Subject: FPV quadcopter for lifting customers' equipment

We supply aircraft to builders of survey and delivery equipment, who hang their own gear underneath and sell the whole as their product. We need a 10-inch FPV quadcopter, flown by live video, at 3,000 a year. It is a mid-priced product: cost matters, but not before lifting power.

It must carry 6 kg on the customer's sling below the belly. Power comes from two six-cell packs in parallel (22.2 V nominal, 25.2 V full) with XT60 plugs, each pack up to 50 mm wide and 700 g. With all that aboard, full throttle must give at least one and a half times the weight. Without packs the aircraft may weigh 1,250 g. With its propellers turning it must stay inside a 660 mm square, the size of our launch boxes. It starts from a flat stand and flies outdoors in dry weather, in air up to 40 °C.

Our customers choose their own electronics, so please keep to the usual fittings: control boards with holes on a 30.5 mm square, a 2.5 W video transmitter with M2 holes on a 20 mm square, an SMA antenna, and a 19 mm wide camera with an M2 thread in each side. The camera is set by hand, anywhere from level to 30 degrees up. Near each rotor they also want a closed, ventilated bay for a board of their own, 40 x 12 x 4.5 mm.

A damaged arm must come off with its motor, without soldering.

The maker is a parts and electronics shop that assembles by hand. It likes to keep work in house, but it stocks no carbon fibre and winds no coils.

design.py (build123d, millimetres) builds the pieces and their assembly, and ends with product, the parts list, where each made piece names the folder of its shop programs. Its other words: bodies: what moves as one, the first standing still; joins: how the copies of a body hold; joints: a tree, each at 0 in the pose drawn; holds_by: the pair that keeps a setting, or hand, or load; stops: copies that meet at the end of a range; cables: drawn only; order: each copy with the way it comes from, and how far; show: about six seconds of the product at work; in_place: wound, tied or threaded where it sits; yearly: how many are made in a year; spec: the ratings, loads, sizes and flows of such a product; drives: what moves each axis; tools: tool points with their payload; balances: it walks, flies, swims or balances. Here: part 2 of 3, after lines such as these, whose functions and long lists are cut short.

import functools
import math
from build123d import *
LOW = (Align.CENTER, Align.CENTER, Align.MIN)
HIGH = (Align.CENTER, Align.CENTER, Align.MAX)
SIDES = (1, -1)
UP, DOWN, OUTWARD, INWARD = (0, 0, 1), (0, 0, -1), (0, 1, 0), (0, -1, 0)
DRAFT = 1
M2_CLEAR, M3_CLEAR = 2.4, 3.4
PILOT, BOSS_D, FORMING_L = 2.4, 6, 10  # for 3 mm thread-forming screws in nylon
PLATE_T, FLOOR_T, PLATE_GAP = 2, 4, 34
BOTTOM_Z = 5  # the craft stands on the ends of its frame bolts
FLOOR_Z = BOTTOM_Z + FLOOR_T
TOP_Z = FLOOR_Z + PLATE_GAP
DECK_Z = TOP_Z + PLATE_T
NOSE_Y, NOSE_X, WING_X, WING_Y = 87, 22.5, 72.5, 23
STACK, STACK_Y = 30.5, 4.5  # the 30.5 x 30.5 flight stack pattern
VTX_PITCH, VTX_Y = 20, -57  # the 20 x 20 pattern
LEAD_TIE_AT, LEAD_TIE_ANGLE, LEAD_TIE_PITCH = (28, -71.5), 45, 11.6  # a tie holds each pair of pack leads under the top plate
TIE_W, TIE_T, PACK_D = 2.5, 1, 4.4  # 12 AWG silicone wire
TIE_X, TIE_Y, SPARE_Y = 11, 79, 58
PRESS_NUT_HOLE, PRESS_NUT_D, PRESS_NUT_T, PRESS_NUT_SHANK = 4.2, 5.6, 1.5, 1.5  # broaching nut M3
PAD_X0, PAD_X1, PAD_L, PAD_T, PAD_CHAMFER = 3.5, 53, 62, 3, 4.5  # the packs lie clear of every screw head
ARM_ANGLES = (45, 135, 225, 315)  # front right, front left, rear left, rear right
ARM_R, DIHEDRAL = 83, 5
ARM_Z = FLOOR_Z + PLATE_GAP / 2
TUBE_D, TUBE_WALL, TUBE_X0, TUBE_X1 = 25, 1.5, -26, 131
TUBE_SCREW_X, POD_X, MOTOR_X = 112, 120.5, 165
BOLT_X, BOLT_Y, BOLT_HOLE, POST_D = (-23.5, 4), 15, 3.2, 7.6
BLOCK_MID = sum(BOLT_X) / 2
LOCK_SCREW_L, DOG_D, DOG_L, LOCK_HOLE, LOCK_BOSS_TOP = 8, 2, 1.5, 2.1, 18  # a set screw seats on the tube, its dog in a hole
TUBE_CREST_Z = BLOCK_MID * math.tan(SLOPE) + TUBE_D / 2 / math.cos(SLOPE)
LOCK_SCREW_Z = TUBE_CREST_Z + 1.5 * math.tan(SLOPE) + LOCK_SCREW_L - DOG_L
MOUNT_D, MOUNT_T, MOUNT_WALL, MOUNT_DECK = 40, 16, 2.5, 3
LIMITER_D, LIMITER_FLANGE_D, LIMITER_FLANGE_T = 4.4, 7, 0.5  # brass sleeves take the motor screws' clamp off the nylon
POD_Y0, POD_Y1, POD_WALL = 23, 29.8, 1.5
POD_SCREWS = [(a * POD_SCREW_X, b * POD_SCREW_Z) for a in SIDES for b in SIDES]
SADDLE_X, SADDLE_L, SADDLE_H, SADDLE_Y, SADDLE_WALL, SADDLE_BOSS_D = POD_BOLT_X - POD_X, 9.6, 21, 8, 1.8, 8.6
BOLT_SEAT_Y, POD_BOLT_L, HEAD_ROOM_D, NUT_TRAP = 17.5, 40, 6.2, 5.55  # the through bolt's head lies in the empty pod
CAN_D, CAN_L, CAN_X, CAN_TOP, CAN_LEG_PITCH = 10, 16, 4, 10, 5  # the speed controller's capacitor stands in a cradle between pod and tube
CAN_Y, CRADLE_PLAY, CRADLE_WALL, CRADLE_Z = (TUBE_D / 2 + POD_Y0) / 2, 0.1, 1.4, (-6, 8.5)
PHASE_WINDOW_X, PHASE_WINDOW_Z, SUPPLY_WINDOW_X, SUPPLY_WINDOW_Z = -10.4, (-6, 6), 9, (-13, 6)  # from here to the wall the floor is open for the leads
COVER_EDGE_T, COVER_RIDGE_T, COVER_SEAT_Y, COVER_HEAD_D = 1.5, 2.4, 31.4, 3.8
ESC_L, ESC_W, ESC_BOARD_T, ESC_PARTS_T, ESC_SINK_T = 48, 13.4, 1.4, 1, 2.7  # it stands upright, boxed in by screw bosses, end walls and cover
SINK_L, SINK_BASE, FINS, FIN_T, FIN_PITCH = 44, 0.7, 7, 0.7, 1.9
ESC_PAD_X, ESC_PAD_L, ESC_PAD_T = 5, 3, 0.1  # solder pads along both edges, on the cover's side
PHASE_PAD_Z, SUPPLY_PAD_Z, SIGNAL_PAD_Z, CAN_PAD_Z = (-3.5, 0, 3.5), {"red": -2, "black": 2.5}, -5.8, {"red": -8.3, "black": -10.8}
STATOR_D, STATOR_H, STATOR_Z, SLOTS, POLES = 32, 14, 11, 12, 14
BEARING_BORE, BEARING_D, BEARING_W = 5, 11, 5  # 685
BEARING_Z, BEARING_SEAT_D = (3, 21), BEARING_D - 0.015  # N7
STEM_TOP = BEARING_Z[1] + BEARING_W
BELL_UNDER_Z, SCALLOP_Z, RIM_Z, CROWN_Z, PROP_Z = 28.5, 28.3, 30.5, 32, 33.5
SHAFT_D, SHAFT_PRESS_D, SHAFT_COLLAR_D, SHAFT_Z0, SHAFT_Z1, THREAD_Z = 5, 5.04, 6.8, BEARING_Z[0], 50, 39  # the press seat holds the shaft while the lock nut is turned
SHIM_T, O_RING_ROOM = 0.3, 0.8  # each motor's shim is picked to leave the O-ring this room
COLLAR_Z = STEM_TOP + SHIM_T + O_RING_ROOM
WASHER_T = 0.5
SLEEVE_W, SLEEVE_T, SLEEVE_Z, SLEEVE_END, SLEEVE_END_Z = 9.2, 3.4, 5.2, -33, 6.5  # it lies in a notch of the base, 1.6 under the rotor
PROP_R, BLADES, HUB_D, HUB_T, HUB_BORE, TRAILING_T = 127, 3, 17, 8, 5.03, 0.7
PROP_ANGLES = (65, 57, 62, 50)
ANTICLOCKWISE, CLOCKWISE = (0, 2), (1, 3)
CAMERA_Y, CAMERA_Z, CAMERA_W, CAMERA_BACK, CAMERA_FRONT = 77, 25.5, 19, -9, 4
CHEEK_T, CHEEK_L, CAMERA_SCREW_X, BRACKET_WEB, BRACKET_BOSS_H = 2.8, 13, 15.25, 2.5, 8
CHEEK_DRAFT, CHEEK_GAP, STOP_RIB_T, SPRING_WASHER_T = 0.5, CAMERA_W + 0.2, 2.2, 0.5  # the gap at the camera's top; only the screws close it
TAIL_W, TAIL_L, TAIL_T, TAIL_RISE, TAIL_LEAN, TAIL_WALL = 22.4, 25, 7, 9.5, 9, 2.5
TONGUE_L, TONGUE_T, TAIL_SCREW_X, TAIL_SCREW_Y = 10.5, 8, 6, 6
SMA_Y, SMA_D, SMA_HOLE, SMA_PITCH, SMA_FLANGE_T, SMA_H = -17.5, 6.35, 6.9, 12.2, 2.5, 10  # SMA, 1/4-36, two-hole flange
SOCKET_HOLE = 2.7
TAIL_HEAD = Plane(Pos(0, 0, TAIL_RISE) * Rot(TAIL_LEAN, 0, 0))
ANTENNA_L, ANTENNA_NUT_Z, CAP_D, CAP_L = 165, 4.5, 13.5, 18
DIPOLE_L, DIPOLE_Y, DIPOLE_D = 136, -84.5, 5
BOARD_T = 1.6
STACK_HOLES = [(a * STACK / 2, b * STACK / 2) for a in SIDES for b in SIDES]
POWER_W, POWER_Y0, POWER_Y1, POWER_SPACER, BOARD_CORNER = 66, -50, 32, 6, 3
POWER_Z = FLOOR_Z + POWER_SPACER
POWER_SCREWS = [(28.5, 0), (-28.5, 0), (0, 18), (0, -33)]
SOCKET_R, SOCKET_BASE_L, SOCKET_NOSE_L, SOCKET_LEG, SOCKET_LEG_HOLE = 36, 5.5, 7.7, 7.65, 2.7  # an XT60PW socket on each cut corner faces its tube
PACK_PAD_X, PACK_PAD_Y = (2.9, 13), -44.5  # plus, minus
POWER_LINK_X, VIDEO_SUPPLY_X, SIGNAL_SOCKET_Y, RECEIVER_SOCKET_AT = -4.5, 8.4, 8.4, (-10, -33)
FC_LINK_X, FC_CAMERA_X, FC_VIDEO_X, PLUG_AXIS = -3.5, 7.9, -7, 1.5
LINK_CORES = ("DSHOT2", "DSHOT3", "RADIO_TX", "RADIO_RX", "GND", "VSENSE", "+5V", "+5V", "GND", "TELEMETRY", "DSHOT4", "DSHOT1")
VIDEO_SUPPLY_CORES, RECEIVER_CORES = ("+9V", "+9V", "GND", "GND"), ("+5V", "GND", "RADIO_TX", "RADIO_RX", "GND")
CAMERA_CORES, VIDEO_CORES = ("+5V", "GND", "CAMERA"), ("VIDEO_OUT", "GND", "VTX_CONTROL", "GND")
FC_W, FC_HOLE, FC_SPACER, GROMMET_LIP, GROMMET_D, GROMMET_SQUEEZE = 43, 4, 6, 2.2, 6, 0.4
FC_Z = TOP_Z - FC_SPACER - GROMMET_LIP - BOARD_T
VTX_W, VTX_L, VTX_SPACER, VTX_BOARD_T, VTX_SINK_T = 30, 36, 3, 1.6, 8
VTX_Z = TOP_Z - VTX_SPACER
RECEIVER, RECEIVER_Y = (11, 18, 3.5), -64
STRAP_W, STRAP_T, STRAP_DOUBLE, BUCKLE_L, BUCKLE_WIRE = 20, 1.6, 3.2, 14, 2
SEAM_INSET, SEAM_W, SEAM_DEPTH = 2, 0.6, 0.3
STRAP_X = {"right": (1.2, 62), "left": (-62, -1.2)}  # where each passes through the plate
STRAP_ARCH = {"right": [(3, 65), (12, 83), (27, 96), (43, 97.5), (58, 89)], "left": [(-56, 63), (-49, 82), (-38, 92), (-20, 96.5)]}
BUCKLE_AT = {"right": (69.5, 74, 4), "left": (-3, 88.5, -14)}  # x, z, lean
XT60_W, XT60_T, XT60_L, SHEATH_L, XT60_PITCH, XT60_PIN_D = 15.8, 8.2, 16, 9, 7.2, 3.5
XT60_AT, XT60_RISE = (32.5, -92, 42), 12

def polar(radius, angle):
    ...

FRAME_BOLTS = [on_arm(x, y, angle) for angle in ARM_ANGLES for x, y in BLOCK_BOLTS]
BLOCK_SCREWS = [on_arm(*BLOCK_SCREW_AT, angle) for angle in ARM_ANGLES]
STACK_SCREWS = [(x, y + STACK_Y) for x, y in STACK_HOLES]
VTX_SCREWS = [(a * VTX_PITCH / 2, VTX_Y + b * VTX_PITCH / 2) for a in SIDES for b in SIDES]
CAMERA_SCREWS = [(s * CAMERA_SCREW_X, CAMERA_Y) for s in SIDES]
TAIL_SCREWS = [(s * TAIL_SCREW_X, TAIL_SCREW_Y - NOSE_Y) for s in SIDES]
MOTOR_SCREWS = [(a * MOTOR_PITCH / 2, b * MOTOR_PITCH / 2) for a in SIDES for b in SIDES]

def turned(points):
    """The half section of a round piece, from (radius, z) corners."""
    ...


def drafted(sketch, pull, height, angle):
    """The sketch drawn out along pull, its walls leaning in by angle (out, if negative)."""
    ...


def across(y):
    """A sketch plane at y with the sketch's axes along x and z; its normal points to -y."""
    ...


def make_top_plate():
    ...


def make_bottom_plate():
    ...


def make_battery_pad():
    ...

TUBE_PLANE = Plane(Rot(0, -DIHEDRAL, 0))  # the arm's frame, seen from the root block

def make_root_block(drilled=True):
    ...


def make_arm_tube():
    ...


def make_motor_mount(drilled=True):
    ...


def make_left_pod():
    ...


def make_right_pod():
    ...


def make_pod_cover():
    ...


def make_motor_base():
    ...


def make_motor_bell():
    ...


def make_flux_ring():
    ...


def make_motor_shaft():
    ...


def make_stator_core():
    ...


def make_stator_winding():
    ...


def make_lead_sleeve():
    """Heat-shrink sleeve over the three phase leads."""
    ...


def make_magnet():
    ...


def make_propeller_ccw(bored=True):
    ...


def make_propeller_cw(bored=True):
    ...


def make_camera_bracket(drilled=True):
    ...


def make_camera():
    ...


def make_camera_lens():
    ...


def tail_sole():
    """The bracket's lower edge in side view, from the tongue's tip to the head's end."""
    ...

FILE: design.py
def make_tail_bracket():
    height, floor = TONGUE_T + TAIL_RISE + 1, Plane.XY.offset(-TONGUE_T)
    with BuildSketch(floor) as plan:
        with Locations((0, TONGUE_L)):
            RectangleRounded(TAIL_W, TONGUE_L + TAIL_L, 1, align=(Align.CENTER, Align.MAX))
    with BuildSketch(floor) as tongue_cell:
        with Locations((0, TONGUE_L / 2 - 1)):
            RectangleRounded(TAIL_W - 2 * TAIL_WALL, TONGUE_L - 2, 1)
        with Locations((0, TAIL_SCREW_Y)), GridLocations(2 * TAIL_SCREW_X + 2, 0, 2, 1):
            RectangleRounded(BOSS_D + 2, BOSS_D + 0.2, 2.5, mode=Mode.SUBTRACT)
    with BuildSketch(floor) as head_cell:
        with Locations((0, -TAIL_L / 2)):
            RectangleRounded(TAIL_W - 2 * TAIL_WALL + 1, TAIL_L - 2 * TAIL_WALL, 1)
    with BuildPart() as head_room:
        add(drafted(head_cell.sketch, UP, height, DRAFT))
        split(bisect_by=TAIL_HEAD.offset(-TAIL_WALL), keep=Keep.BOTTOM)
    with BuildPart() as bracket:
        add(drafted(plan.sketch, UP, height, DRAFT))
        split(bisect_by=TAIL_HEAD, keep=Keep.BOTTOM)
        with BuildSketch(Plane.YZ):  # the tongue lies under the plate, the head behind its edge
            Polygon(*tail_sole(), (-TAIL_L - 1, TAIL_RISE + 1), (-0.5, TAIL_RISE + 1), (-0.2, 0), (TONGUE_L + 1, 0), align=None)
        extrude(amount=TAIL_W, both=True, mode=Mode.INTERSECT)
        add(head_room.part, mode=Mode.SUBTRACT)
        add(drafted(tongue_cell.sketch, UP, TONGUE_T - TAIL_WALL, DRAFT), mode=Mode.SUBTRACT)
        with BuildSketch(Plane.XY.offset(TAIL_RISE)):
            with Locations((0, SMA_Y + 3.7)):
                SlotCenterToCenter(7, SMA_HOLE, rotation=90)
            with Locations((0, SMA_Y + 0.2), (0, -7.3)), GridLocations(SMA_PITCH, 0, 2, 1):
                Circle(SOCKET_HOLE / 2)
        extrude(amount=-TAIL_T - 1, mode=Mode.SUBTRACT)
        with Locations((0, TAIL_SCREW_Y)), GridLocations(2 * TAIL_SCREW_X, 0, 2, 1):
            Cylinder(PILOT / 2, TONGUE_T, align=HIGH, mode=Mode.SUBTRACT)
    return bracket.part


def make_antenna_socket():
    """z = 0 on the flange's top."""
    with BuildPart() as socket:
        with BuildSketch():
            SlotOverall(16, 5.7)
            Circle(4)
            with GridLocations(SMA_PITCH, 0, 2, 1):
                Circle(1, mode=Mode.SUBTRACT)
        extrude(amount=-SMA_FLANGE_T)
        Cylinder(SMA_D / 2, SMA_H + TAIL_WALL, align=LOW)
        Cylinder(1.6, SMA_FLANGE_T + 4, align=HIGH)
    return socket.part


def make_antenna_nut():
    with BuildPart() as nut:
        with BuildSketch(Plane.XY.offset(ANTENNA_NUT_Z)):
            RegularPolygon(4, 6, major_radius=False)
        extrude(amount=SMA_H - ANTENNA_NUT_Z + 2)
        Cylinder(SMA_D / 2, SMA_H, align=LOW, mode=Mode.SUBTRACT)
    return nut.part


def make_antenna_stem():
    foot, top = SMA_H + 2, ANTENNA_L - CAP_L
    with BuildPart() as stem:
        revolve(turned([(0, foot), (3, foot), (3, foot + 11), (2.2, foot + 13), (2.2, foot + 20), (1.9, foot + 22), (1.9, top), (0, top)]), Axis.Z)
    return stem.part


def make_antenna_cap():
    with BuildPart() as cap:
        with Locations((0, 0, ANTENNA_L)):
            Cylinder(CAP_D / 2, CAP_L, align=HIGH)
        fillet(cap.edges().group_by(Axis.Z)[-1], 2)
        chamfer(cap.edges().group_by(Axis.Z)[0], 2.5)
    return cap.part


def make_control_antenna():
    """A sleeved half-wave dipole with folded ends, along x."""
    end, fold = DIPOLE_L / 2, 16
    with BuildPart() as antenna:
        Cylinder(0.9, DIPOLE_L - 2 * fold + 3, rotation=(0, 90, 0))
        Cylinder(DIPOLE_D / 2, 2 * TIE_X + 14, rotation=(0, 90, 0))
        with BuildSketch():
            with GridLocations(2 * end - fold, 0, 2, 1):
                SlotOverall(fold, 4.2)
                SlotOverall(fold - 3.4, 0.8, mode=Mode.SUBTRACT)
        extrude(amount=1.1, both=True)
    return antenna.part


def make_cable_tie():
    """Closed through its hole, over the antenna and round the plate's edge; z = 0 on the plate."""
    edge, hole, r = -NOSE_Y - DIPOLE_Y, -TIE_Y - DIPOLE_Y - TIE_T / 2, DIPOLE_D / 2
    with BuildPart() as tie:
        with BuildSketch(Plane.YZ):
            with BuildLine():
                Polyline((edge, r), (edge, -FLOOR_T), (hole, -FLOOR_T), (hole, 0.3), (polar(r, 40)[0], r + polar(r, 40)[1]))
                ThreePointArc((polar(r, 40)[0], r + polar(r, 40)[1]), (0, 2 * r), (edge, r))
            inside = make_face()
            offset(amount=TIE_T)
            add(inside, mode=Mode.SUBTRACT)
        extrude(amount=TIE_W / 2, both=True)
        with Locations((0, edge - 0.5, 0.5)):
            Box(4.5, 4, 4, align=(Align.CENTER, Align.MAX, Align.CENTER))
    return tie.part


def make_lead_tie():
    """Through two holes and round both leads; z = 0 on the top plate's underside."""
    half, low = (LEAD_TIE_PITCH - TIE_T) / 2, -PACK_D - 0.8
    with BuildPart() as tie:
        with BuildSketch(Plane.XZ) as loop:
            Polygon((-half, low), (half, low), (half, PLATE_T), (-half, PLATE_T), align=None)
            fillet(loop.vertices().group_by(Axis.Y)[0], PACK_D / 2)
            inside = loop.face()
            offset(amount=TIE_T)
            add(inside, mode=Mode.SUBTRACT)
        extrude(amount=TIE_W / 2, both=True)
        with Locations((0, 0, low - TIE_T / 2)):
            Box(4, 4.5, 4, align=HIGH)
    return tie.part


# ================================================================ electronics
def power_outline():
    """Eight sides, four of them square to the arms, and a tail for the pack leads."""
    cut, side = SOCKET_R / math.cos(math.radians(ARM_ANGLES[0])), POWER_W / 2
    right = [(cut - POWER_Y1, POWER_Y0), (cut - POWER_Y1, -POWER_Y1), (side, side - cut), (side, cut - side), (cut - POWER_Y1, POWER_Y1)]
    with BuildSketch() as outline:
        Polygon(*right, *[(-x, y) for x, y in right[::-1]], align=None)
        fillet(outline.vertices(), BOARD_CORNER)
    return outline.sketch


def make_power_board():
    with BuildPart() as board:
        with BuildSketch():
            add(power_outline())
            with Locations(*POWER_SCREWS):
                Circle(BOLT_HOLE / 2, mode=Mode.SUBTRACT)
            with PolarLocations(SOCKET_R - SOCKET_LEG, len(ARM_ANGLES), ARM_ANGLES[0]), GridLocations(0, XT60_PITCH, 1, 2):
                Circle(SOCKET_LEG_HOLE / 2, mode=Mode.SUBTRACT)
        extrude(amount=BOARD_T)
    return board.part


def make_flight_controller():
    with BuildPart() as board:
        with BuildSketch():
            RectangleRounded(FC_W, FC_W, BOARD_CORNER)
            with Locations(*STACK_HOLES):
                Circle(FC_HOLE / 2, mode=Mode.SUBTRACT)
        extrude(amount=BOARD_T)
    return board.part


def make_grommet():
    top = BOARD_T + GROMMET_LIP
    with BuildPart() as grommet:
        revolve(turned([(1.5, -GROMMET_LIP), (GROMMET_D / 2, -GROMMET_LIP), (GROMMET_D / 2, 0), (FC_HOLE / 2, 0), (FC_HOLE / 2, BOARD_T), (GROMMET_D / 2, BOARD_T), (GROMMET_D / 2, top), (1.5, top)]), Axis.Z)
    return grommet.part


def make_speed_controller():
    """Board with six power transistors and its solder pads; z = 0 on the pod's floor, y upward."""
    pads = [(1, z, 3) for z in PHASE_PAD_Z] + [(-1, z, 3.6) for z in SUPPLY_PAD_Z.values()] + [(-1, z, 1.6) for z in (SIGNAL_PAD_Z, *CAN_PAD_Z.values())]
    with BuildPart() as esc:
        with BuildSketch():
            RectangleRounded(ESC_W, ESC_L, 1.5)
        extrude(amount=ESC_BOARD_T)
        with Locations(*[(0, y, ESC_BOARD_T) for y in (-17, 10, 17)]), GridLocations(6, 0, 2, 1):
            Box(5, 6, ESC_PARTS_T, align=LOW)
        for side, y, width in pads:
            with Locations((side * ESC_PAD_X, y, ESC_BOARD_T)):
                Box(ESC_PAD_L, width, ESC_PAD_T, align=LOW)
    return esc.part


def make_controller_sink():
    """Its fins run from the scoop down to the vents, and leave the pads free."""
    with BuildPart() as sink:
        with Locations((0, 0, ESC_BOARD_T + ESC_PARTS_T)):
            Box((FINS - 1) * FIN_PITCH + FIN_T, SINK_L, SINK_BASE, align=LOW)
            with GridLocations(FIN_PITCH, 0, FINS, 1):
                Box(FIN_T, SINK_L, ESC_SINK_T, align=LOW)
        for side, (low, high) in ((1, PHASE_WINDOW_Z), (-1, SUPPLY_WINDOW_Z)):
            with Locations((side * (FIN_PITCH + FIN_T / 2 + ESC_W / 2), (low + high) / 2)):
                Box(ESC_W, high - low - 1, ESC_W, align=LOW, mode=Mode.SUBTRACT)
    return sink.part


CAN_SLEEVE_T, CAN_FACE_D = 0.15, 7.6


def can_outline(inset):
    r, low, high = CAN_D / 2 - inset, inset - CAN_L, -inset
    return turned([(0, low), (r - 0.4, low), (r, low + 0.4), (r, high - 0.4), (r - 0.4, high), (0, high)])


def make_capacitor():
    """z = 0 at its top."""
    with BuildPart() as can:
        revolve(can_outline(CAN_SLEEVE_T), Axis.Z)
    return can.part


def make_capacitor_sleeve():
    with BuildPart() as sleeve:
        revolve(can_outline(0), Axis.Z)
        revolve(can_outline(CAN_SLEEVE_T), Axis.Z, mode=Mode.SUBTRACT)
        Hole(CAN_FACE_D / 2)
    return sleeve.part


def make_video_transmitter():
    """z = 0 on its top face."""
    with BuildPart() as vtx:
        with BuildSketch():
            RectangleRounded(VTX_W, VTX_L, 2)
            with GridLocations(VTX_PITCH, VTX_PITCH, 2, 2):
                Circle(M2_CLEAR / 2, mode=Mode.SUBTRACT)
        extrude(amount=-VTX_BOARD_T)
    return vtx.part


VTX_SINK_BASE = 4


def make_transmitter_sink():
    with BuildPart() as sink:
        with Locations((0, 0, -VTX_BOARD_T)):
            Box(VTX_W, VTX_L, VTX_SINK_BASE, align=HIGH)
            with GridLocations(3.2, 0, 10, 1):
                Box(1.2, VTX_L, VTX_SINK_T, align=HIGH)
            with GridLocations(VTX_PITCH, VTX_PITCH, 2, 2):
                Cylinder(1, VTX_SINK_T, align=HIGH, mode=Mode.SUBTRACT)
    return sink.part


def make_receiver():
    with BuildPart() as receiver:
        Box(*RECEIVER, align=LOW)
        fillet(receiver.edges().filter_by(Axis.Y), 1)
    return receiver.part


def xt60_outline(grow=0):
    """The XT60 section, keyed by two cut corners."""
    with BuildSketch() as outline:
        Rectangle(XT60_W + 2 * grow, XT60_T + 2 * grow)
        chamfer(outline.vertices().group_by(Axis.X)[-1], 2.6 + 0.6 * grow)
    return outline.sketch


def make_battery_plug():
    """z = 0 where the leads enter the sheath."""
    with BuildPart() as plug:
        extrude(Pos(0, 0, SHEATH_L) * xt60_outline(), amount=XT60_L)
        extrude(Pos(0, 0, SHEATH_L + XT60_L) * xt60_outline(-0.9), amount=-XT60_L / 2, mode=Mode.SUBTRACT)
        with GridLocations(XT60_PITCH, 0, 2, 1):
            add(make_plug_pin(), mode=Mode.SUBTRACT)
    return plug.part


def make_plug_pin():
    with BuildPart() as pin:
        r, floor, tip = XT60_PIN_D / 2, SHEATH_L + XT60_L / 2, SHEATH_L + XT60_L - 0.5
        revolve(turned([(0, SHEATH_L), (r, SHEATH_L), (r, floor - 5), (2.2, floor - 5), (2.2, floor - 3), (r, floor - 3), (r, tip), (0.8, tip), (0.8, floor), (0, floor)]), Axis.Z)
    return pin.part


def make_arm_socket():
    """XT60PW for a board; z = 0 at the shoulder that the plug stops on, y upward."""
    with BuildPart() as socket:
        with BuildSketch():
            Rectangle(XT60_W, XT60_T)
        extrude(amount=SOCKET_BASE_L)
        extrude(xt60_outline(-0.95), amount=-SOCKET_NOSE_L)
        with GridLocations(XT60_PITCH, 0, 2, 1):
            Cylinder(XT60_PIN_D / 2, SOCKET_NOSE_L, align=HIGH, mode=Mode.SUBTRACT)
            with Locations((0, 0, SOCKET_BASE_L)):
                Cylinder(1.5, SOCKET_LEG - SOCKET_BASE_L + 1.5, align=LOW)
            with Locations((0, 0, SOCKET_LEG)):
                Cylinder(SOCKET_LEG_HOLE / 2 - 0.1, XT60_T / 2 + BOARD_T + 1, rotation=(90, 0, 0), align=LOW)
    return socket.part


def make_plug_sheath():
    with BuildPart() as sheath:
        add(xt60_outline(-0.4))
        add(Pos(0, 0, SHEATH_L) * xt60_outline())
        loft()
    return sheath.part


# ================================================================ straps
def buckle_bars(side):
    """Centres of the buckle's lower and upper bar."""
    x, z, lean = BUCKLE_AT[side]
    dx, dz = polar(BUCKLE_L / 2, 90 + lean)
    return (x - dx, z - dz), (x + dx, z + dz)


def band(line, width):
    """A strip of even width along a smooth line."""
    marks = [k / 16 for k in range(17)]
    edges = [[line @ t + (line % t).cross(Vector(0, 0, 1)) * (s * width / 2) for t in marks] for s in SIDES]
    return Face(Wire([Edge.make_spline(edges[0]), Edge.make_line(edges[0][-1], edges[1][-1]), Edge.make_spline(edges[1][::-1]), Edge.make_line(edges[1][0], edges[0][0])]))


def strap(side):
    (x0, x1), (low, high), eye = STRAP_X[side], buckle_bars(side), BUCKLE_WIRE / 2 + STRAP_T + 0.4
    up, start = Vector(0, 1), DECK_Z + PAD_T
    arch = Edge.make_spline([(x0, start - 1), *STRAP_ARCH[side], (high[0], high[1] + 0.6)], tangents=[up, Vector(high) - Vector(STRAP_ARCH[side][-1])])
    riser = Edge.make_spline([(x1, start - 1), low], tangents=[up, Vector(high) - Vector(low)])
    with BuildPart() as webbing:
        with BuildSketch(across(STRAP_W / 2)):
            with Locations(((x0 + x1) / 2, TOP_Z - STRAP_T)):  # the run under the plate
                RectangleRounded(x1 - x0 + STRAP_T, 20, STRAP_T + 0.3, align=(Align.CENTER, Align.MIN))
            with Locations(((x0 + x1) / 2, TOP_Z)):
                RectangleRounded(x1 - x0 - STRAP_T, 20, 0.3, align=(Align.CENTER, Align.MIN), mode=Mode.SUBTRACT)
            with Locations((0, start - 0.5)):
                Rectangle(4 * WING_X, 30, align=(Align.CENTER, Align.MIN), mode=Mode.SUBTRACT)
            add([band(arch, STRAP_T + 0.1), band(riser, STRAP_T + 0.1)])
            add([band(arch.trim(0.25, 0.99), STRAP_DOUBLE), band(riser.trim(0.45, 0.98), STRAP_DOUBLE)])  # folded back and fastened
            with Locations(low, high):
                Circle(eye)
                Circle(BUCKLE_WIRE / 2 + 0.05, mode=Mode.SUBTRACT)
        extrude(amount=STRAP_W)
        for s in SIDES:  # a stitched seam along each edge
            with BuildSketch(across(s * (STRAP_W / 2 - SEAM_INSET))):
                add(band(arch.trim(0.27, 0.94), STRAP_DOUBLE + 2 * SEAM_DEPTH))
                add(band(arch.trim(0.26, 0.95), STRAP_DOUBLE - 2 * SEAM_DEPTH), mode=Mode.SUBTRACT)
            extrude(amount=SEAM_W / 2, both=True, mode=Mode.SUBTRACT)
    return webbing.part


def make_right_strap():
    return strap("right")


def make_left_strap():
    return strap("left")


def make_buckle():
    with BuildPart() as buckle:
        with BuildSketch(Plane.YZ, mode=Mode.PRIVATE) as loop:
            RectangleRounded(STRAP_W + 4.6, BUCKLE_L, 2.2)
        path = loop.sketch.wire()
        with BuildSketch(Plane(path @ 0, z_dir=path % 0)):
            Circle(BUCKLE_WIRE / 2)
        sweep(path=path)
    return buckle.part


# ================================================================ standard parts
def shank(d, length):
    return [(d / 2, 0), (d / 2, 0.12 * d - length), (0.38 * d, -length), (0, -length)]


def screw(outline, top, key=0, cross=0):
    with BuildPart() as part:
        revolve(outline, Axis.Z)
        with BuildSketch(Plane.XY.offset(top)):
            if key:
                RegularPolygon(key / 2, 6, major_radius=False)
            else:
                Rectangle(cross, cross / 4)
                Rectangle(cross / 4, cross)
        extrude(amount=-0.55 * (key or cross * 0.7), mode=Mode.SUBTRACT)
    return part.part


def domed(head_d, head_h, rim, flat_d, below):
    with BuildSketch(Plane.XZ) as outline:
        with BuildLine():
            Polyline((head_d / 2, rim), (head_d / 2, 0), *below, (0, head_h), (flat_d / 2, head_h))
            RadiusArc((flat_d / 2, head_h), (head_d / 2, rim), head_d * 0.55)
        make_face()
    return outline.sketch


def make_button_screw(length):  # ISO 7380 M3
    return screw(domed(5.7, 1.65, 0.25, 2.6, shank(3, length)), 1.65, key=2)


def make_pan_screw(length):  # ISO 7045 M2
    return screw(domed(4, 1.6, 0.72, 2.4, shank(2, length)), 1.6, cross=2)


def make_forming_screw():  # 3 x 10 for plastics, with the low head of ISO 7380
    return make_button_screw(FORMING_L)


def make_cap_screw(d, length):  # ISO 4762 M2, M3
    r, key = {2: (1.9, 1.5), 3: (2.75, 2.5)}[d]
    return screw(turned([(0, d), (r - 0.25, d), (r, d - 0.3), (r, 0), *shank(d, length)]), d, key=key)


COVER_SCREW_L = 6


def make_cover_screw():
    return screw(turned([(0, 0), (COVER_HEAD_D / 2, 0), (1, 1 - COVER_HEAD_D / 2), *shank(2, COVER_SCREW_L)[1:]]), 0, cross=2)


def make_set_screw():  # ISO 4028 M3 x 8
    shoulder = DOG_L - LOCK_SCREW_L
    return screw(turned([(0, 0), (1.5, 0), (1.5, shoulder), (DOG_D / 2, shoulder), (DOG_D / 2, -LOCK_SCREW_L), (0, -LOCK_SCREW_L)]), 0, key=1.5)


def make_sleeve(bore, outside, length):
    with BuildPart() as sleeve:
        Cylinder(outside / 2, length, align=LOW)
        Cylinder(bore / 2, length, align=LOW, mode=Mode.SUBTRACT)
    return sleeve.part


def lock_nut(d, flats, hexagon, height, flange=0):
    with BuildPart() as nut:
        with BuildSketch():
            RegularPolygon(flats / 2, 6, major_radius=False)
        extrude(amount=hexagon)
        revolve(turned([(0, hexagon), (0.47 * flats, hexagon), (0.4 * flats, height), (0, height)]), Axis.Z)
        if flange:
            revolve(turned([(0, 0), (flange / 2, 0), (flange / 2, 1), (flats / 2 - 0.2, 2), (0, 2)]), Axis.Z)
        Cylinder(d / 2, height, align=LOW, mode=Mode.SUBTRACT)
    return nut.part


def make_limiter():
    """z = 0 between flange and shank."""
    shank_r = LIMITER_D / 2 + 0.03  # its knurl, 4.7 across, cuts into the nylon and is left off
    with BuildPart() as limiter:
        revolve(turned([(BOLT_HOLE / 2, -LIMITER_FLANGE_T), (LIMITER_FLANGE_D / 2, -LIMITER_FLANGE_T), (LIMITER_FLANGE_D / 2, 0), (shank_r, 0), (shank_r, MOUNT_DECK - 0.3),
                        (shank_r - 0.2, MOUNT_DECK), (BOLT_HOLE / 2, MOUNT_DECK)]), Axis.Z)
    return limiter.part


def make_standoff():  # M3, threaded right through
    flats = 5.5
    with BuildPart() as standoff:
        Cylinder(0.59 * flats, FC_SPACER, align=LOW)
        chamfer(standoff.edges().filter_by(GeomType.CIRCLE), 0.08 * flats)
        with BuildSketch():
            RegularPolygon(flats / 2, 6, major_radius=False, rotation=30)
            Circle(1.5, mode=Mode.SUBTRACT)
        extrude(amount=FC_SPACER, mode=Mode.INTERSECT)
    return standoff.part


LOCK_NUT_H, PROP_NUT_H = 4, 7


def make_lock_nut():  # ISO 10511 M3
    return lock_nut(3, 5.5, 2.4, LOCK_NUT_H)


def make_propeller_nut():  # DIN 6926 M5
    return lock_nut(5, 8, 5, PROP_NUT_H, flange=11.8)


def make_press_nut():
    shank_r = PRESS_NUT_HOLE / 2 + 0.04  # its knurl, 4.7 across, cuts into the plate and is left off
    with BuildPart() as nut:
        revolve(turned([(1.5, -PRESS_NUT_SHANK), (shank_r, -PRESS_NUT_SHANK), (shank_r, 0), (PRESS_NUT_D / 2, 0), (PRESS_NUT_D / 2, PRESS_NUT_T), (1.5, PRESS_NUT_T)]), Axis.Z)
    return nut.part


def make_o_ring():  # 5 x 1
    with BuildPart() as ring:
        Torus(SHAFT_D / 2 + 0.5, 0.5)
    return ring.part


# ================================================================ places
FLIP = Rot(180, 0, 0)
BLOCKS = [Rot(0, 0, angle) * Pos(ARM_R, 0, ARM_Z) for angle in ARM_ANGLES]
ARMS = [block * TUBE_PLANE.location for block in BLOCKS]
PODS = [arm * Pos(POD_X, 0, 0) for arm in ARMS]
COVERS = [pod * Rot(0, 0, turn) for pod in PODS for turn in (0, 180)]
ESCS = [pod * Pos(0, POD_Y0 + POD_WALL, 0) * Rot(0, 0, 180) * Rot(90, 0, 0) for pod in PODS]
CANS = [pod * Pos(CAN_X, CAN_Y, CAN_TOP) for pod in PODS]
MOUNTS = [arm * Pos(MOTOR_X, 0, 0) for arm in ARMS]
MOTORS = [mount * Pos(0, 0, MOUNT_T / 2) for mount in MOUNTS]
ROTORS = [motor * Rot(0, 0, angle) for motor, angle in zip(MOTORS, PROP_ANGLES)]
PROPS = [rotor * Pos(0, 0, PROP_Z + HUB_T / 2) for rotor in ROTORS]
CAMERA = Pos(0, CAMERA_Y, CAMERA_Z)
TAIL = Pos(0, -NOSE_Y, TOP_Z)
ANTENNA = TAIL * TAIL_HEAD.location * Pos(0, SMA_Y, 0)
VTX = Pos(0, VTX_Y, VTX_Z)
POWER = Pos(0, 0, POWER_Z)
ARM_SOCKETS = [POWER * Rot(0, 0, angle - 90) * Pos(0, SOCKET_R, BOARD_T + XT60_T / 2) * Rot(90, 0, 0) for angle in ARM_ANGLES]
ARM_PLUGS = [socket * Pos(0, 0, -SHEATH_L - XT60_L) for socket in ARM_SOCKETS]
FC = Pos(0, STACK_Y, FC_Z)
LEAD_TIES = [Pos(s * LEAD_TIE_AT[0], LEAD_TIE_AT[1], TOP_Z) * Rot(0, 0, s * LEAD_TIE_ANGLE) for s in SIDES]

PLUGS = [Pos(s * XT60_AT[0], *XT60_AT[1:]) * Rot(90 - XT60_RISE, 0, 0) * Rot(0, 0, 90 - s * 90) for s in SIDES]

if __name__ == "__main__":
    block, tube, mount, cover = make_root_block(), make_arm_tube(), make_motor_mount(), make_pod_cover()
    left_pod, right_pod, esc, esc_sink = make_left_pod(), make_right_pod(), make_speed_controller(), make_controller_sink()
    base, bell, ring, shaft, magnet = make_motor_base(), make_motor_bell(), make_flux_ring(), make_motor_shaft(), make_magnet()
    core, winding, sleeve, ccw, cw = make_stator_core(), make_stator_winding(), make_lead_sleeve(), make_propeller_ccw(), make_propeller_cw()
    inner_ring, outer_ring = make_sleeve(BEARING_BORE, 6.9, BEARING_W), make_sleeve(7.3, BEARING_D, BEARING_W)
    button = {length: make_button_screw(length) for length in (8, 16, 20, 45)}
    pan = {length: make_pan_screw(length) for length in (5, 10)}
    camera_screw, lead_tie = make_cap_screw(2, 6), make_lead_tie()
    forming, cover_screw, pod_bolt, set_screw = make_forming_screw(), make_cover_screw(), make_cap_screw(3, POD_BOLT_L), make_set_screw()
    nut, prop_nut, press_nut, washer, o_ring = make_lock_nut(), make_propeller_nut(), make_press_nut(), make_sleeve(3.2, 7, WASHER_T), make_o_ring()
    pad, grommet, tie, buckle, shaft_screw = make_battery_pad(), make_grommet(), make_cable_tie(), make_buckle(), make_button_screw(6)
    plug, sheath, pin, spring_washer = make_battery_plug(), make_plug_sheath(), make_plug_pin(), make_sleeve(2.2, 4.5, SPRING_WASHER_T)
    power_spacer, standoff, vtx_spacer = make_sleeve(3.2, 6, POWER_SPACER), make_standoff(), make_sleeve(2.2, 4, VTX_SPACER)
    can, can_sleeve, limiter, shim, arm_socket = make_capacitor(), make_capacitor_sleeve(), make_limiter(), make_sleeve(SHAFT_D + 0.05, 7, SHIM_T), make_arm_socket()
    assembly = Compound(children=[
        Pos(0, 0, BOTTOM_Z) * make_bottom_plate(),  # Bottom plate-1
        Pos(0, 0, TOP_Z) * make_top_plate(),  # Top plate-1
        *[Pos(0, 0, DECK_Z) * Rot(0, 0, turn) * pad for turn in (0, 180)],  # Battery pad
        *[Pos(x, y, DECK_Z) * button[45] for x, y in FRAME_BOLTS],  # Frame bolt
        *[Pos(x, y, BOTTOM_Z) * FLIP * press_nut for x, y in FRAME_BOLTS],  # Press nut
        *[at * block for at in BLOCKS],  # Root block
        *[Pos(x, y, BOTTOM_Z) * FLIP * forming for x, y in BLOCK_SCREWS],  # Block screw
        *[at * Pos(BLOCK_MID, 0, LOCK_SCREW_Z) * set_screw for at in BLOCKS],  # Tube set screw
        *[at * tube for at in ARMS],  # Arm tube
        *[at * Pos(TUBE_SCREW_X, 0, TUBE_D / 2) * forming for at in ARMS],  # Tube screw
        *[at * mount for at in MOUNTS],  # Motor mount
        *[at * left_pod for at in PODS],  # Left pod
        *[at * right_pod for at in PODS],  # Right pod
        *[at * Pos(SADDLE_X, -BOLT_SEAT_Y, 0) * Rot(90, 0, 0) * pod_bolt for at in PODS],  # Pod bolt
        *[at * Pos(SADDLE_X, BOLT_SEAT_Y, 0) * Rot(-90, 0, 30) * nut for at in PODS],  # Pod nut
        *[at * esc for at in ESCS],  # Speed controller
        *[at * esc_sink for at in ESCS],  # Speed controller heat sink
        *[at * can for at in CANS],  # Buffer capacitor
        *[at * can_sleeve for at in CANS],  # Capacitor sleeve
        *[at * cover for at in COVERS],  # Pod cover
        *[at * Pos(x, COVER_SEAT_Y, z) * Rot(-90, 0, 0) * cover_screw for at in COVERS for x, z in POD_SCREWS],  # Cover screw
        *[at * base for at in MOTORS],  # Motor base
        *[at * Pos(x, y, -MOUNT_DECK) * limiter for at in MOTORS for x, y in MOTOR_SCREWS],  # Compression limiter
        *[at * Pos(x, y, -MOUNT_DECK - LIMITER_FLANGE_T) * FLIP * button[8] for at in MOTORS for x, y in MOTOR_SCREWS],  # Motor screw, thread lock
        *[at * core for at in MOTORS],  # Motor stator
        *[at * winding for at in MOTORS],  # Motor winding
        *[at * sleeve for at in MOTORS],  # Motor lead sleeve
        *[at * Pos(0, 0, z) * outer_ring for at in MOTORS for z in BEARING_Z],  # Bearing outer ring
        *[at * Pos(0, 0, z) * inner_ring for at in ROTORS for z in BEARING_Z],  # Bearing inner ring
        *[at * shaft for at in ROTORS],  # Motor shaft
        *[at * bell for at in ROTORS],  # Motor bell
        *[at * ring for at in ROTORS],  # Rotor flux ring
        *[at * Rot(0, 0, k * 360 / POLES) * magnet for at in ROTORS for k in range(POLES)],  # Rotor magnet
        *[at * Pos(0, 0, STEM_TOP) * shim for at in ROTORS],  # Bearing shim
        *[at * Pos(0, 0, COLLAR_Z - O_RING_ROOM / 2) * o_ring for at in ROTORS],  # Preload O-ring
        *[at * Pos(0, 0, SHAFT_Z0 - WASHER_T) * washer for at in ROTORS],  # Shaft washer
        *[at * Pos(0, 0, SHAFT_Z0 - WASHER_T) * FLIP * shaft_screw for at in ROTORS],  # Shaft screw, thread lock
        *[PROPS[k] * ccw for k in ANTICLOCKWISE],  # Propeller CCW
        *[PROPS[k] * cw for k in CLOCKWISE],  # Propeller CW
        *[at * Pos(0, 0, HUB_T / 2) * prop_nut for at in PROPS],  # Propeller nut
        POWER * make_power_board(),  # Power board-1
        *[Pos(x, y, BOTTOM_Z) * FLIP * button[16] for x, y in POWER_SCREWS],  # Power board screw
        *[Pos(x, y, FLOOR_Z) * power_spacer for x, y in POWER_SCREWS],  # Power board spacer
        *[Pos(x, y, POWER_Z + BOARD_T) * nut for x, y in POWER_SCREWS],  # Power board nut
        *[at * arm_socket for at in ARM_SOCKETS],  # Arm socket
        *[at * plug for at in ARM_PLUGS],  # Arm plug
        *[at * Pos(s * XT60_PITCH / 2, 0, 0) * pin for at in ARM_PLUGS for s in SIDES],  # Arm plug pin
        FC * make_flight_controller(),  # Flight controller-1
        *[Pos(x, y, DECK_Z) * button[20] for x, y in STACK_SCREWS],  # Controller screw
        *[Pos(x, y, TOP_Z - FC_SPACER) * standoff for x, y in STACK_SCREWS],  # Controller standoff
        *[Pos(x, y, FC_Z) * grommet for x, y in STACK_SCREWS],  # Controller grommet
        *[Pos(x, y, FC_Z - GROMMET_LIP + GROMMET_SQUEEZE) * FLIP * nut for x, y in STACK_SCREWS],  # Controller nut
        VTX * make_video_transmitter(),  # Video transmitter-1
        VTX * make_transmitter_sink(),  # Transmitter heat sink-1
        *[Pos(x, y, VTX_Z) * vtx_spacer for x, y in VTX_SCREWS],  # Transmitter spacer
        *[Pos(x, y, DECK_Z) * pan[10] for x, y in VTX_SCREWS],  # Transmitter screw, thread lock
        Pos(0, RECEIVER_Y, FLOOR_Z) * make_receiver(),  # Radio receiver-1
        Pos(0, DIPOLE_Y, FLOOR_Z + DIPOLE_D / 2) * make_control_antenna(),  # Control antenna-1
        *[Pos(s * TIE_X, DIPOLE_Y, FLOOR_Z) * tie for s in SIDES],  # Cable tie
        CAMERA * make_camera_bracket(),  # Camera bracket-1
        *[Pos(x, y, DECK_Z) * forming for x, y in CAMERA_SCREWS],  # Nose screw
        CAMERA * make_camera(),  # Camera-1
        CAMERA * make_camera_lens(),  # Camera lens-1
        *[CAMERA * Rot(0, s * 90, 0) * Pos(0, 0, CAMERA_W / 2 + CHEEK_T) * spring_washer for s in SIDES],  # Camera spring washer
        *[CAMERA * Rot(0, s * 90, 0) * Pos(0, 0, CAMERA_W / 2 + CHEEK_T + SPRING_WASHER_T) * camera_screw for s in SIDES],  # Camera screw
        TAIL * make_tail_bracket(),  # Tail bracket-1
        *[Pos(x, y, DECK_Z) * forming for x, y in TAIL_SCREWS],  # Tail screw
        ANTENNA * Pos(0, 0, -TAIL_WALL) * make_antenna_socket(),  # Antenna socket-1
        *[ANTENNA * Pos(s * SMA_PITCH / 2, 0, 0) * pan[5] for s in SIDES],  # Socket screw, thread lock
        ANTENNA * make_antenna_nut(),  # Antenna nut-1
        ANTENNA * make_antenna_stem(),  # Video antenna-1
        ANTENNA * make_antenna_cap(),  # Antenna cap-1
        Pos(0, STACK_Y, 0) * make_right_strap(),  # Right strap-1
        Pos(0, STACK_Y, 0) * make_left_strap(),  # Left strap-1
        *[Pos(x, STACK_Y, z) * Rot(0, -lean, 0) * buckle for x, z, lean in BUCKLE_AT.values()],  # Strap buckle
        *[at * lead_tie for at in LEAD_TIES],  # Lead tie
        *[at * plug for at in PLUGS],  # Battery plug
        *[at * sheath for at in PLUGS],  # Plug sheath
        *[at * Pos(s * XT60_PITCH / 2, 0, 0) * pin for at in PLUGS for s in SIDES],  # Plug pin
    ])


# ================================================================ product
ROTOR_NAMES = ("front right rotor", "front left rotor", "rear left rotor", "rear right rotor")
EACH_ARM = range(len(ARM_ANGLES))
KV, PACK_VOLTS, ESC_AMPS, RATED_AMPS = 730, 22.2, 60, 30
TORQUE_PER_AMP = 60 / (2 * math.pi * KV)
PAYLOAD_KG, THRUST = 6, 43  # N from each rotor at full throttle


def point(place, *xyz):
    return [round(v, 2) for v in (place * Pos(*xyz)).position]


def way(place, *xyz):
    return [round(v, 5) for v in (place * Pos(*xyz)).position - place.position]


def copies(name, count, k=0):
    """The k-th set of count copies."""
    return [f"{name}-{k * count + i + 1}" for i in range(count)]


def one(name, k=0):
    return f"{name}-{k + 1}"


def propeller_of(k):
    return one("Propeller CCW", ANTICLOCKWISE.index(k)) if k in ANTICLOCKWISE else one("Propeller CW", CLOCKWISE.index(k))


def made(folder, material, finish, **more):
    return {"folder": folder, "material": material, "finish": finish, **more}


def bought(name, material, finish, grams, **more):
    return {"bought": name, "material": material, "finish": finish, "grams": grams, **more}


def standard(name, finish="blackened steel"):
    return {"bought": name, "finish": finish}


def thread(male, d, pitch, start, end):
    return {"male": male, "d": d, "pitch": pitch, "from": list(start), "to": list(end)}


def put(names, place, xyz, travel):
    return {"put": [names] if isinstance(names, str) else names, "from": way(place, *xyz), "travel": travel}


def cable(d, colour, *stations):
    """Each station: a place, a point in it and the cable's direction there."""
    return {"d": d, "finish": f"{colour} rubber", "through": [["camera" if at is CAMERA else "frame", point(at, *xyz), way(at, *Vector(heading).normalized())] for at, xyz, heading in stations]}


def loom(cores, *stations):
    """Thin cores side by side from left to right, at the sockets' pitch."""
    return [cable(CORE_D, CORE_COLOURS.get(core, "white"), *[(at, (x + (k - (len(cores) - 1) / 2) * CORE_PITCH, y, z), heading) for at, (x, y, z), heading in stations]) for k, core in enumerate(cores)]


WORLD = Location()
LAMINATE = "phenolic laminate"
NYLON, BLACK, CARBON = "PA6-GF30", "#232326 plastic", "#2b2b2e plastic"
STATOR = "wound stator 3214 of a brushless outrunner motor, 730 KV, 12 slots, 25.2 V 60 A"
ESC = "brushless speed controller 60 A, 6S 25.2 V, sensorless, DShot"
TRANSMITTER = "video transmitter 5.8 GHz 2.5 W, 7 to 26 V"
FPV_CAMERA = "FPV camera 19 mm, 1200 TVL, 5 V"
VIDEO_ANTENNA = "circular-polarised antenna 5.8 GHz, SMA, 160 long"
XT60 = "XT60 battery plug with sheath, 60 A, for a 6S 22.2 V pack"
ARM_XT60 = "XT60 cable plug, 60 A"
CAPACITOR = "polymer electrolytic capacitor 330 uF 50 V, 10 x 16, 14 milliohm"
SMA_THREAD = (SMA_D, 25.4 / 36)


def forming_screw(finish):
    return bought("button head thread-forming socket screw for plastics 3 x 10", "steel", finish, 0.6, threads=[thread(True, 3, -1.3, (0, 0, 0), (0, 0, -FORMING_L))])


def rotor_body(k):
    single = ("Motor shaft", "Motor bell", "Rotor flux ring", "Preload O-ring", "Bearing shim", "Shaft washer", "Shaft screw, thread lock", "Propeller nut")
    return [one(name, k) for name in single] + [propeller_of(k)] + copies("Rotor magnet", POLES, k) + copies("Bearing inner ring", 2, k)


def arm_joins(k):
    base, shaft, bell, ring = (one(name, k) for name in ("Motor base", "Motor shaft", "Motor bell", "Rotor flux ring"))
    return [[one("Arm tube", k), one("Root block", k), "clamp"],
            [one("Speed controller", k), one("Left pod", k), "glue"],  # adhesive tape
            [one("Capacitor sleeve", k), one("Left pod", k), "glue"],  # bedded in silicone
            [one("Motor mount", k), one("Arm tube", k), "glue"],
            [one("Arm socket", k), "Power board-1", "solder"],
            *[[pin, one("Arm socket", k), "press"] for pin in copies("Arm plug pin", 2, k)],  # slit, sprung pins
            *[[limiter, one("Motor mount", k), "press"] for limiter in copies("Compression limiter", 4, k)],
            [one("Motor stator", k), base, "glue"], [shaft, bell, "press"], [ring, bell, "glue"],
            *[[outer, base, "press"] for outer in copies("Bearing outer ring", 2, k)],
            *[[magnet, ring, "glue"] for magnet in copies("Rotor magnet", POLES, k)]]


def arm_steps(k):
    """Rotor, motor and arm are built on the bench. Each rotor is balanced to G2.5 with putty in its spokes' holes before it goes into its bearings.
    Its shim is picked by gauging the shaft up to its collar, and the pressed-in bearings over their inner rings under the preload.
    The mount is bonded in a jig that holds its deck square to the tube's holes. The leads are drawn through before the pods go on, and soldered with the cover off."""
    at, block = ARMS[k], BLOCKS[k]
    bearings = list(zip(copies("Bearing outer ring", 2, k), copies("Bearing inner ring", 2, k)))
    covers = [step for i, side in enumerate((OUTWARD, INWARD)) for step in (put(one("Pod cover", 2 * k + i), at, side, 15), put(copies("Cover screw", 4, 2 * k + i), at, side, 15))]
    return [
        {"group": f"rotor {k + 1}", "steps": [{"put": [one("Motor bell", k)]}, put(one("Rotor flux ring", k), at, DOWN, 20), put(copies("Rotor magnet", POLES, k), at, DOWN, 25),
                                              put(one("Motor shaft", k), at, DOWN, 45), put(one("Preload O-ring", k), at, DOWN, 30), put(one("Bearing shim", k), at, DOWN, 30)]},
        {"group": f"motor {k + 1}", "steps": [{"put": [one("Motor base", k)]}, put(list(bearings[0]), at, DOWN, 15), put(list(bearings[1]), at, UP, 15),
                                              put([one(name, k) for name in ("Motor stator", "Motor winding", "Motor lead sleeve")], at, UP, 30), put(f"@rotor {k + 1}", at, UP, 35),
                                              put(one("Shaft washer", k), at, DOWN, 10), put(one("Shaft screw, thread lock", k), at, DOWN, 15)]},
        {"group": f"pod {k + 1}", "steps": [{"put": [one("Left pod", k)]}, put([one("Buffer capacitor", k), one("Capacitor sleeve", k)], at, INWARD, 20), put(one("Pod nut", k), at, OUTWARD, 15)]},
        {"group": f"arm {k + 1}", "steps": [{"put": [one("Motor mount", k)]}, put(copies("Compression limiter", 4, k), at, DOWN, 25),
                                            put(one("Arm tube", k), at, (-1, 0, 0), 35), put(one("Tube screw", k), at, UP, 15),
                                            put(f"@motor {k + 1}", at, UP, 20), put(copies("Motor screw, thread lock", 4, k), at, DOWN, 25),
                                            put(f"@pod {k + 1}", at, OUTWARD, 20), put(one("Right pod", k), at, INWARD, 20),
                                            put(one("Pod bolt", k), at, INWARD, 60), put([one("Speed controller", k), one("Speed controller heat sink", k)], at, OUTWARD, 15), *covers,
                                            put(one("Root block", k), at, (-1, 0, 0), 45), put(one("Tube set screw", k), block, UP, 12)]},
        # The arm's plug hangs on its leads and goes in first; then the block is set on its pegs
        put([one("Arm plug", k), *copies("Arm plug pin", 2, k)], block, (1, 0, 0), 15), put(f"@arm {k + 1}", WORLD, UP, 50), put(one("Block screw", k), WORLD, DOWN, 15)]


PHASE_D, SUPPLY_D, SIGNAL_D, LEG_D, COAX_D = 2.8, 3.4, 1.6, 1, 1.6  # 16 and 14 AWG silicone wire, three twisted cores of 30 AWG, sleeved legs, RG178
CORE_D, CORE_PITCH = 0.9, 1  # 28 AWG
CORE_COLOURS = {"+5V": "red", "+9V": "orange", "GND": "black", "CAMERA": "yellow", "VIDEO_OUT": "yellow"}  # other signals are white
PAD_FACE_Y = POD_Y0 + POD_WALL + ESC_BOARD_T + ESC_PAD_T
ALONG, FORWARD, BACK = (1, 0, 0), (0, 1, 0), (0, -1, 0)
# In the arm's frame, points and headings. Phase leads: over the tube and round the saddle to the inboard window
PHASE_WAYS = [
    [((116.5, 1.5, 16.5), (-1, 0.5, -0.2)), ((101.7, 13.4, 4.7), (0.2, 0.6, -1)), ((107, 23.7, -1.7), (0.8, 1, -0.3))],
    [((118, 4.5, 15.5), (-1, 0.7, -0.1)), ((106.2, 12, 7.4), (-0.6, 0.9, -1)), ((107, 23.6, 1.2), (0.7, 1, -0.2))],
    [((119, 6.5, 18), (-1, 0.4, 0)), ((107.3, 11.5, 13), (-0.4, 0.4, -1)), ((107.9, 24.2, 4), (0.8, 1, -0.1))]]
# Supply and signal: along the tube, under the plug's web, out of the mount's neck and round the capacitor to the outboard window
SUPPLY_WAYS = {
    "red": [((104, 0.8, -5.2), ALONG), ((125.8, -0.4, -5.1), (1, 0.2, 0)), ((136.1, 10.4, -5.7), (0.1, 1, -0.1)), ((133.1, 23.8, -2.6), (-0.8, 1, 0.2))],
    "black": [((104, -2.8, -5.2), ALONG), ((126.1, -3.9, -5.7), (1, 0.2, -0.1)), ((139.7, 11.2, -4.7), (0, 1, 0.4)), ((134, 23.1, 1.1), (-0.7, 1, 0.3))]}
SIGNAL_WAY = [((104, -1, -7.7), ALONG), ((126, -1.2, -7.6), ALONG), ((137.2, 11, -8), FORWARD), ((133.2, 24, -6.2), (-0.8, 1, 0.1))]
LEG_WAYS = {"red": [((132, 21.5, -12), (0.2, 1, 0.1))], "black": [((126.8, 16, -12), (1, 0.2, -0.3)), ((133.3, 21.8, -12.6), (0, 1, 0.1))]}


def arm_cables(k):
    at, (sx, sy) = ARMS[k], [math.copysign(1, v) for v in polar(1, ARM_ANGLES[k])]
    on_way = lambda stations: [(at, *station) for station in stations]
    on_pad = lambda side, z, d: (at, (POD_X + side * ESC_PAD_X, PAD_FACE_Y + d / 2, z), (-side, 0, 0))
    phases = [cable(PHASE_D, "black", (at, (MOTOR_X + SLEEVE_END, (i - 1) * (PHASE_D + 0.1), MOUNT_T / 2 + SLEEVE_END_Z), (-1, 0.1, 0.1)), *on_way(stations), on_pad(-1, z, PHASE_D))
              for i, (stations, z) in enumerate(zip(PHASE_WAYS, PHASE_PAD_Z))]
    poles = (("red", -1), ("black", 1))
    supply = [cable(SUPPLY_D, colour, (ARM_PLUGS[k], (pole * XT60_PITCH / 2, 0, SHEATH_L), DOWN), *on_way(SUPPLY_WAYS[colour]), on_pad(1, SUPPLY_PAD_Z[colour], SUPPLY_D)) for colour, pole in poles]
    legs = [cable(LEG_D, colour, (CANS[k], (-pole * CAN_LEG_PITCH / 2, 0, -CAN_L), DOWN), *on_way(LEG_WAYS[colour]), on_pad(1, CAN_PAD_Z[colour], LEG_D)) for colour, pole in poles]
    lane = -sx * sy * 7.5
    signal = cable(SIGNAL_D, "yellow", (POWER, (sx * POWER_W / 2, sy * SIGNAL_SOCKET_Y, BOARD_T + 2), (sx, 0, 0)), (WORLD, (sx * 43, sy * 19, 22), (0, sy, 0.4)),
                   (at, (TUBE_X0 + 2, lane, 4), ALONG), (at, (30, lane, -4), (1, 0, -0.1)), (at, (70, lane / 3, -9), ALONG), *on_way(SIGNAL_WAY), on_pad(1, SIGNAL_PAD_Z, SIGNAL_D))
    return phases + supply + legs + [signal]


def pack_cables(side, tie, plug):
    runs = (("red", -1, PACK_PAD_X[0], (1.4, -0.6, 0.4), (17.7, -56, 28.4), (0.4, -0.6, 0.9)), ("black", 1, PACK_PAD_X[1], (0.6, -0.6, 1.2), (20.5, -53, 32.5), (0.3, -0.9, 1.1)))
    return [cable(PACK_D, colour, (POWER, (side * pad_x, PACK_PAD_Y, BOARD_T + PACK_D / 2), (side * leave[0], *leave[1:])), (WORLD, (side * x, y, z), (side * climb[0], *climb[1:])),
                  (WORLD, point(tie, side * pole * 2.5, 0, -2.8), (side * 0.6, -1, 0)), (plug, (pole * XT60_PITCH / 2, 0, 0), UP))
            for colour, pole, pad_x, leave, (x, y, z), climb in runs]


# Rails: 22.2 V (25.2 V full) from two 6S packs in parallel through the XT60 plugs, 60 A each and twice that in bursts, to the power board.
#   From there 22.2 V, 30 A lasting and 60 A for ten seconds, through an XT60 plug and a red and black pair in each tube to its speed controller and that one's capacitor,
#   and three phase leads on to the motor. Each speed controller measures and limits its own current.
#   5 V 1 A from the power board to the receiver and, in the link, to the flight controller and its camera; 9 V 2 A to the video transmitter. Both converters limit their current.
#   As on all such craft the motor rail has no fuse, since one that blew would drop it; a diode clamps surges at 42 V, under the 50 V and 60 V of the board's parts.
# Signals: the link carries DShot, telemetry, the receiver's serial port and the pack voltage between both boards; a three-core lead goes on to each speed controller.
# Only the link and the 9 V loom join top and bottom plate, each with a loop that lets the top rise 50.
# Sensors: gyro and barometer sit on the flight controller. The motors commutate by back-EMF and have no encoder or brake.
# Stop: the radio's disarm switch or loss of signal stops all four drives; unplugging both packs isolates the craft.
CABLES = [
    *[run for k in EACH_ARM for run in arm_cables(k)],
    *[run for places in zip(SIDES, LEAD_TIES, PLUGS) for run in pack_cables(*places)],
    *loom(LINK_CORES, (POWER, (POWER_LINK_X, POWER_Y1, BOARD_T + PLUG_AXIS), FORWARD), (WORLD, (POWER_LINK_X, 54, 17), FORWARD), (WORLD, (POWER_LINK_X, 63, 26), UP),
          (WORLD, (POWER_LINK_X, 54, 35), BACK), (FC, (FC_LINK_X, FC_W / 2, -PLUG_AXIS), BACK)),
    *loom(VIDEO_SUPPLY_CORES, (POWER, (VIDEO_SUPPLY_X, POWER_Y1, BOARD_T + 2), FORWARD), (WORLD, (VIDEO_SUPPLY_X, 48, 18), FORWARD), (WORLD, (VIDEO_SUPPLY_X, 53.5, 23.5), UP),
          (WORLD, (VIDEO_SUPPLY_X, 48, 29), BACK), (WORLD, (VIDEO_SUPPLY_X, -20, 29), BACK), (VTX, (VIDEO_SUPPLY_X, VTX_L / 2, -VTX_BOARD_T / 2), (0, -1, 0.3))),
    *loom(CAMERA_CORES, (FC, (FC_CAMERA_X, FC_W / 2, -PLUG_AXIS), FORWARD), (WORLD, (FC_CAMERA_X, 46, 38), FORWARD), (CAMERA, (5, CAMERA_BACK, 3), FORWARD)),
    *loom(VIDEO_CORES, (FC, (FC_VIDEO_X, -FC_W / 2, -PLUG_AXIS), BACK), (VTX, (FC_VIDEO_X, VTX_L / 2, -VTX_BOARD_T / 2), BACK)),
    *loom(RECEIVER_CORES, (POWER, (*RECEIVER_SOCKET_AT, BOARD_T + 4.2), UP), (WORLD, (-6, -40, 27.5), (0.6, -1, 0)), (WORLD, (0, -52, 20), (0, -0.5, -1)),
          (WORLD, (0, RECEIVER_Y + RECEIVER[1] / 2 - 2, FLOOR_Z + RECEIVER[2]), (0, -0.7, -1))),
    cable(1.2, "black", (WORLD, (0, RECEIVER_Y - RECEIVER[1] / 2, FLOOR_Z + 2), BACK), (WORLD, (0, DIPOLE_Y + DIPOLE_D / 2, FLOOR_Z + DIPOLE_D / 2), BACK)),
    cable(COAX_D, "#c89a80", (VTX, (0, -VTX_L / 2, -VTX_BOARD_T - VTX_SINK_T + 2), (0, -1, -1.2)), (WORLD, (-3, -94, 20), BACK), (ANTENNA, (0, 0, -TAIL_WALL - SMA_FLANGE_T - 4), UP)),
]

product = {
    "name": "10-inch FPV quadcopter drone",
    "yearly": 3000,
    "pieces": {
        "Bottom plate": made("bottom_plate", LAMINATE, BLACK),
        "Top plate": made("top_plate", LAMINATE, BLACK),
        "Battery pad": made("battery_pad", "rubber CR", "#303032 rubber"),
        "Root block": made("root_block", NYLON, BLACK, threads=[thread(False, 3, 0.5, (BLOCK_MID, 0, LOCK_BOSS_TOP), (BLOCK_MID, 0, TUBE_CREST_Z))]),
        "Arm tube": made("arm_tube", LAMINATE, CARBON),
        "Motor mount": made("motor_mount", NYLON, BLACK),
        "Left pod": made("left_pod", NYLON, BLACK),
        "Right pod": made("right_pod", NYLON, BLACK),
        "Pod cover": made("pod_cover", NYLON, BLACK),
        "Motor base": made("motor_base", "aluminium 6061-T6", "black anodised"),
        "Motor bell": made("motor_bell", "aluminium 6061-T6", "black anodised"),
        "Rotor flux ring": made("flux_ring", "mild steel S235", "#1e1e20 paint"),
        "Motor shaft": made("motor_shaft", "stainless steel 420", "stainless steel"),
        "Propeller CCW": made("propeller_ccw", NYLON, "#303033 plastic"),
        "Propeller CW": made("propeller_cw", NYLON, "#303033 plastic"),
        "Camera bracket": made("camera_bracket", NYLON, BLACK),
        "Tail bracket": made("tail_bracket", NYLON, BLACK),
        "Power board": made("power_board", "FR4", BLACK),
        "Flight controller": made("flight_controller", "FR4", BLACK),
        "Motor stator": bought(STATOR, "electrical steel", "#2f4a3c paint", 39),
        "Motor winding": bought(STATOR, "copper", "copper", 23),
        "Motor lead sleeve": bought(STATOR, "polyolefin", BLACK, 1.5),
        "Rotor magnet": bought("arc magnet N45SH, 14 x 6.2 x 1", "neodymium", "nickel", 0.66),
        "Bearing outer ring": standard("BEARING 685", "steel"),  # 685-2Z, shielded on both faces and greased for life
        "Bearing inner ring": standard("BEARING 685", "steel"),
        "Preload O-ring": standard("ORING 5x1", "black rubber"),
        "Bearing shim": bought("shim ring 5 x 7 x 0.3, stainless steel, picked from a set of 0.15 to 0.85 in steps of 0.05", "stainless steel", "stainless steel", 0.05),
        "Shaft washer": standard("ISO7089 M3", "zinc steel"),
        "Shaft screw, thread lock": standard("ISO7380 M3x6"),
        "Motor screw, thread lock": standard("ISO7380 M3x8"),
        "Compression limiter": bought("knurled flanged compression limiter M3 x 3, brass, for a 4.4 hole", "brass", "nickel", 0.3),
        "Propeller nut": bought("flanged nylon-insert lock nut M5, DIN 6926", "steel", "blackened steel", 2.1, threads=[thread(False, 5, 0.8, (0, 0, 0), (0, 0, PROP_NUT_H))]),
        "Frame bolt": bought("long button head socket screw M3 x 45, 10.9, with nylon locking patch", "steel", "blackened steel", 2.45, threads=[thread(True, 3, 0.5, (0, 0, 0), (0, 0, -DECK_Z))]),
        "Press nut": bought("knurled broaching nut M3 for laminate, 4.2 hole", "steel", "zinc steel", 0.3, threads=[thread(False, 3, 0.5, (0, 0, -PRESS_NUT_SHANK), (0, 0, PRESS_NUT_T))]),
        "Tube set screw": bought("dog point set screw M3 x 8, ISO 4028, with nylon locking patch", "steel", "blackened steel", 0.3, threads=[thread(True, 3, 0.5, (0, 0, 0), (0, 0, DOG_L - LOCK_SCREW_L))]),
        "Block screw": forming_screw("blackened steel"),
        "Tube screw": forming_screw("blackened steel"),
        "Pod bolt": standard("ISO4762 M3x40"),
        "Pod nut": standard("ISO10511 M3", "zinc steel"),
        "Cover screw": bought("countersunk thread-forming screw for plastics 2 x 6", "steel", "blackened steel", 0.15, threads=[thread(True, 2, -0.9, (0, 0, -1), (0, 0, -COVER_SCREW_L))]),
        "Speed controller": bought(ESC, "FR4", "#1c2a22 plastic", 7),
        "Speed controller heat sink": bought(ESC, "aluminium", "#d9822b anodised", 2),
        "Buffer capacitor": bought(CAPACITOR, "aluminium", "aluminium", 2),
        "Capacitor sleeve": bought(CAPACITOR, "PET", BLACK, 0.1),
        "Arm socket": bought("XT60PW board socket, right-angled, 60 A", "PA6", "#f2b705 plastic", 4.5),
        "Arm plug": bought(ARM_XT60, "PA6", "#f2b705 plastic", 1.6),
        "Arm plug pin": bought(ARM_XT60, "brass", "gold", 0.5),
        "Power board screw": standard("ISO7380 M3x16"),
        "Power board spacer": bought("round spacer M3 x 6, bore 3.2, outside 6, nylon", "PA6", BLACK, 0.15),
        "Power board nut": standard("ISO10511 M3", "zinc steel"),
        "Controller screw": standard("ISO7380 M3x20"),
        "Controller standoff": bought("hexagon standoff M3 x 6, female-female, 5.5 across flats, brass", "brass", "brass", 1.05, threads=[thread(False, 3, 0.5, (0, 0, 0), (0, 0, FC_SPACER))]),
        "Controller grommet": bought("damping grommet M3 for a 4 mm hole", "silicone", "#1d6f8c rubber", 0.15),
        "Controller nut": standard("ISO10511 M3", "zinc steel"),
        "Video transmitter": bought(TRANSMITTER, "FR4", BLACK, 7),
        "Transmitter heat sink": bought(TRANSMITTER, "aluminium", "#a3261c anodised", 15,
                                        threads=[thread(False, 2, 0.4, (x, y - VTX_Y, -VTX_BOARD_T), (x, y - VTX_Y, -VTX_BOARD_T - VTX_SINK_BASE)) for x, y in VTX_SCREWS]),
        "Transmitter spacer": bought("round spacer M2 x 3, bore 2.2, outside 4, nylon", "PA6", BLACK, 0.05),
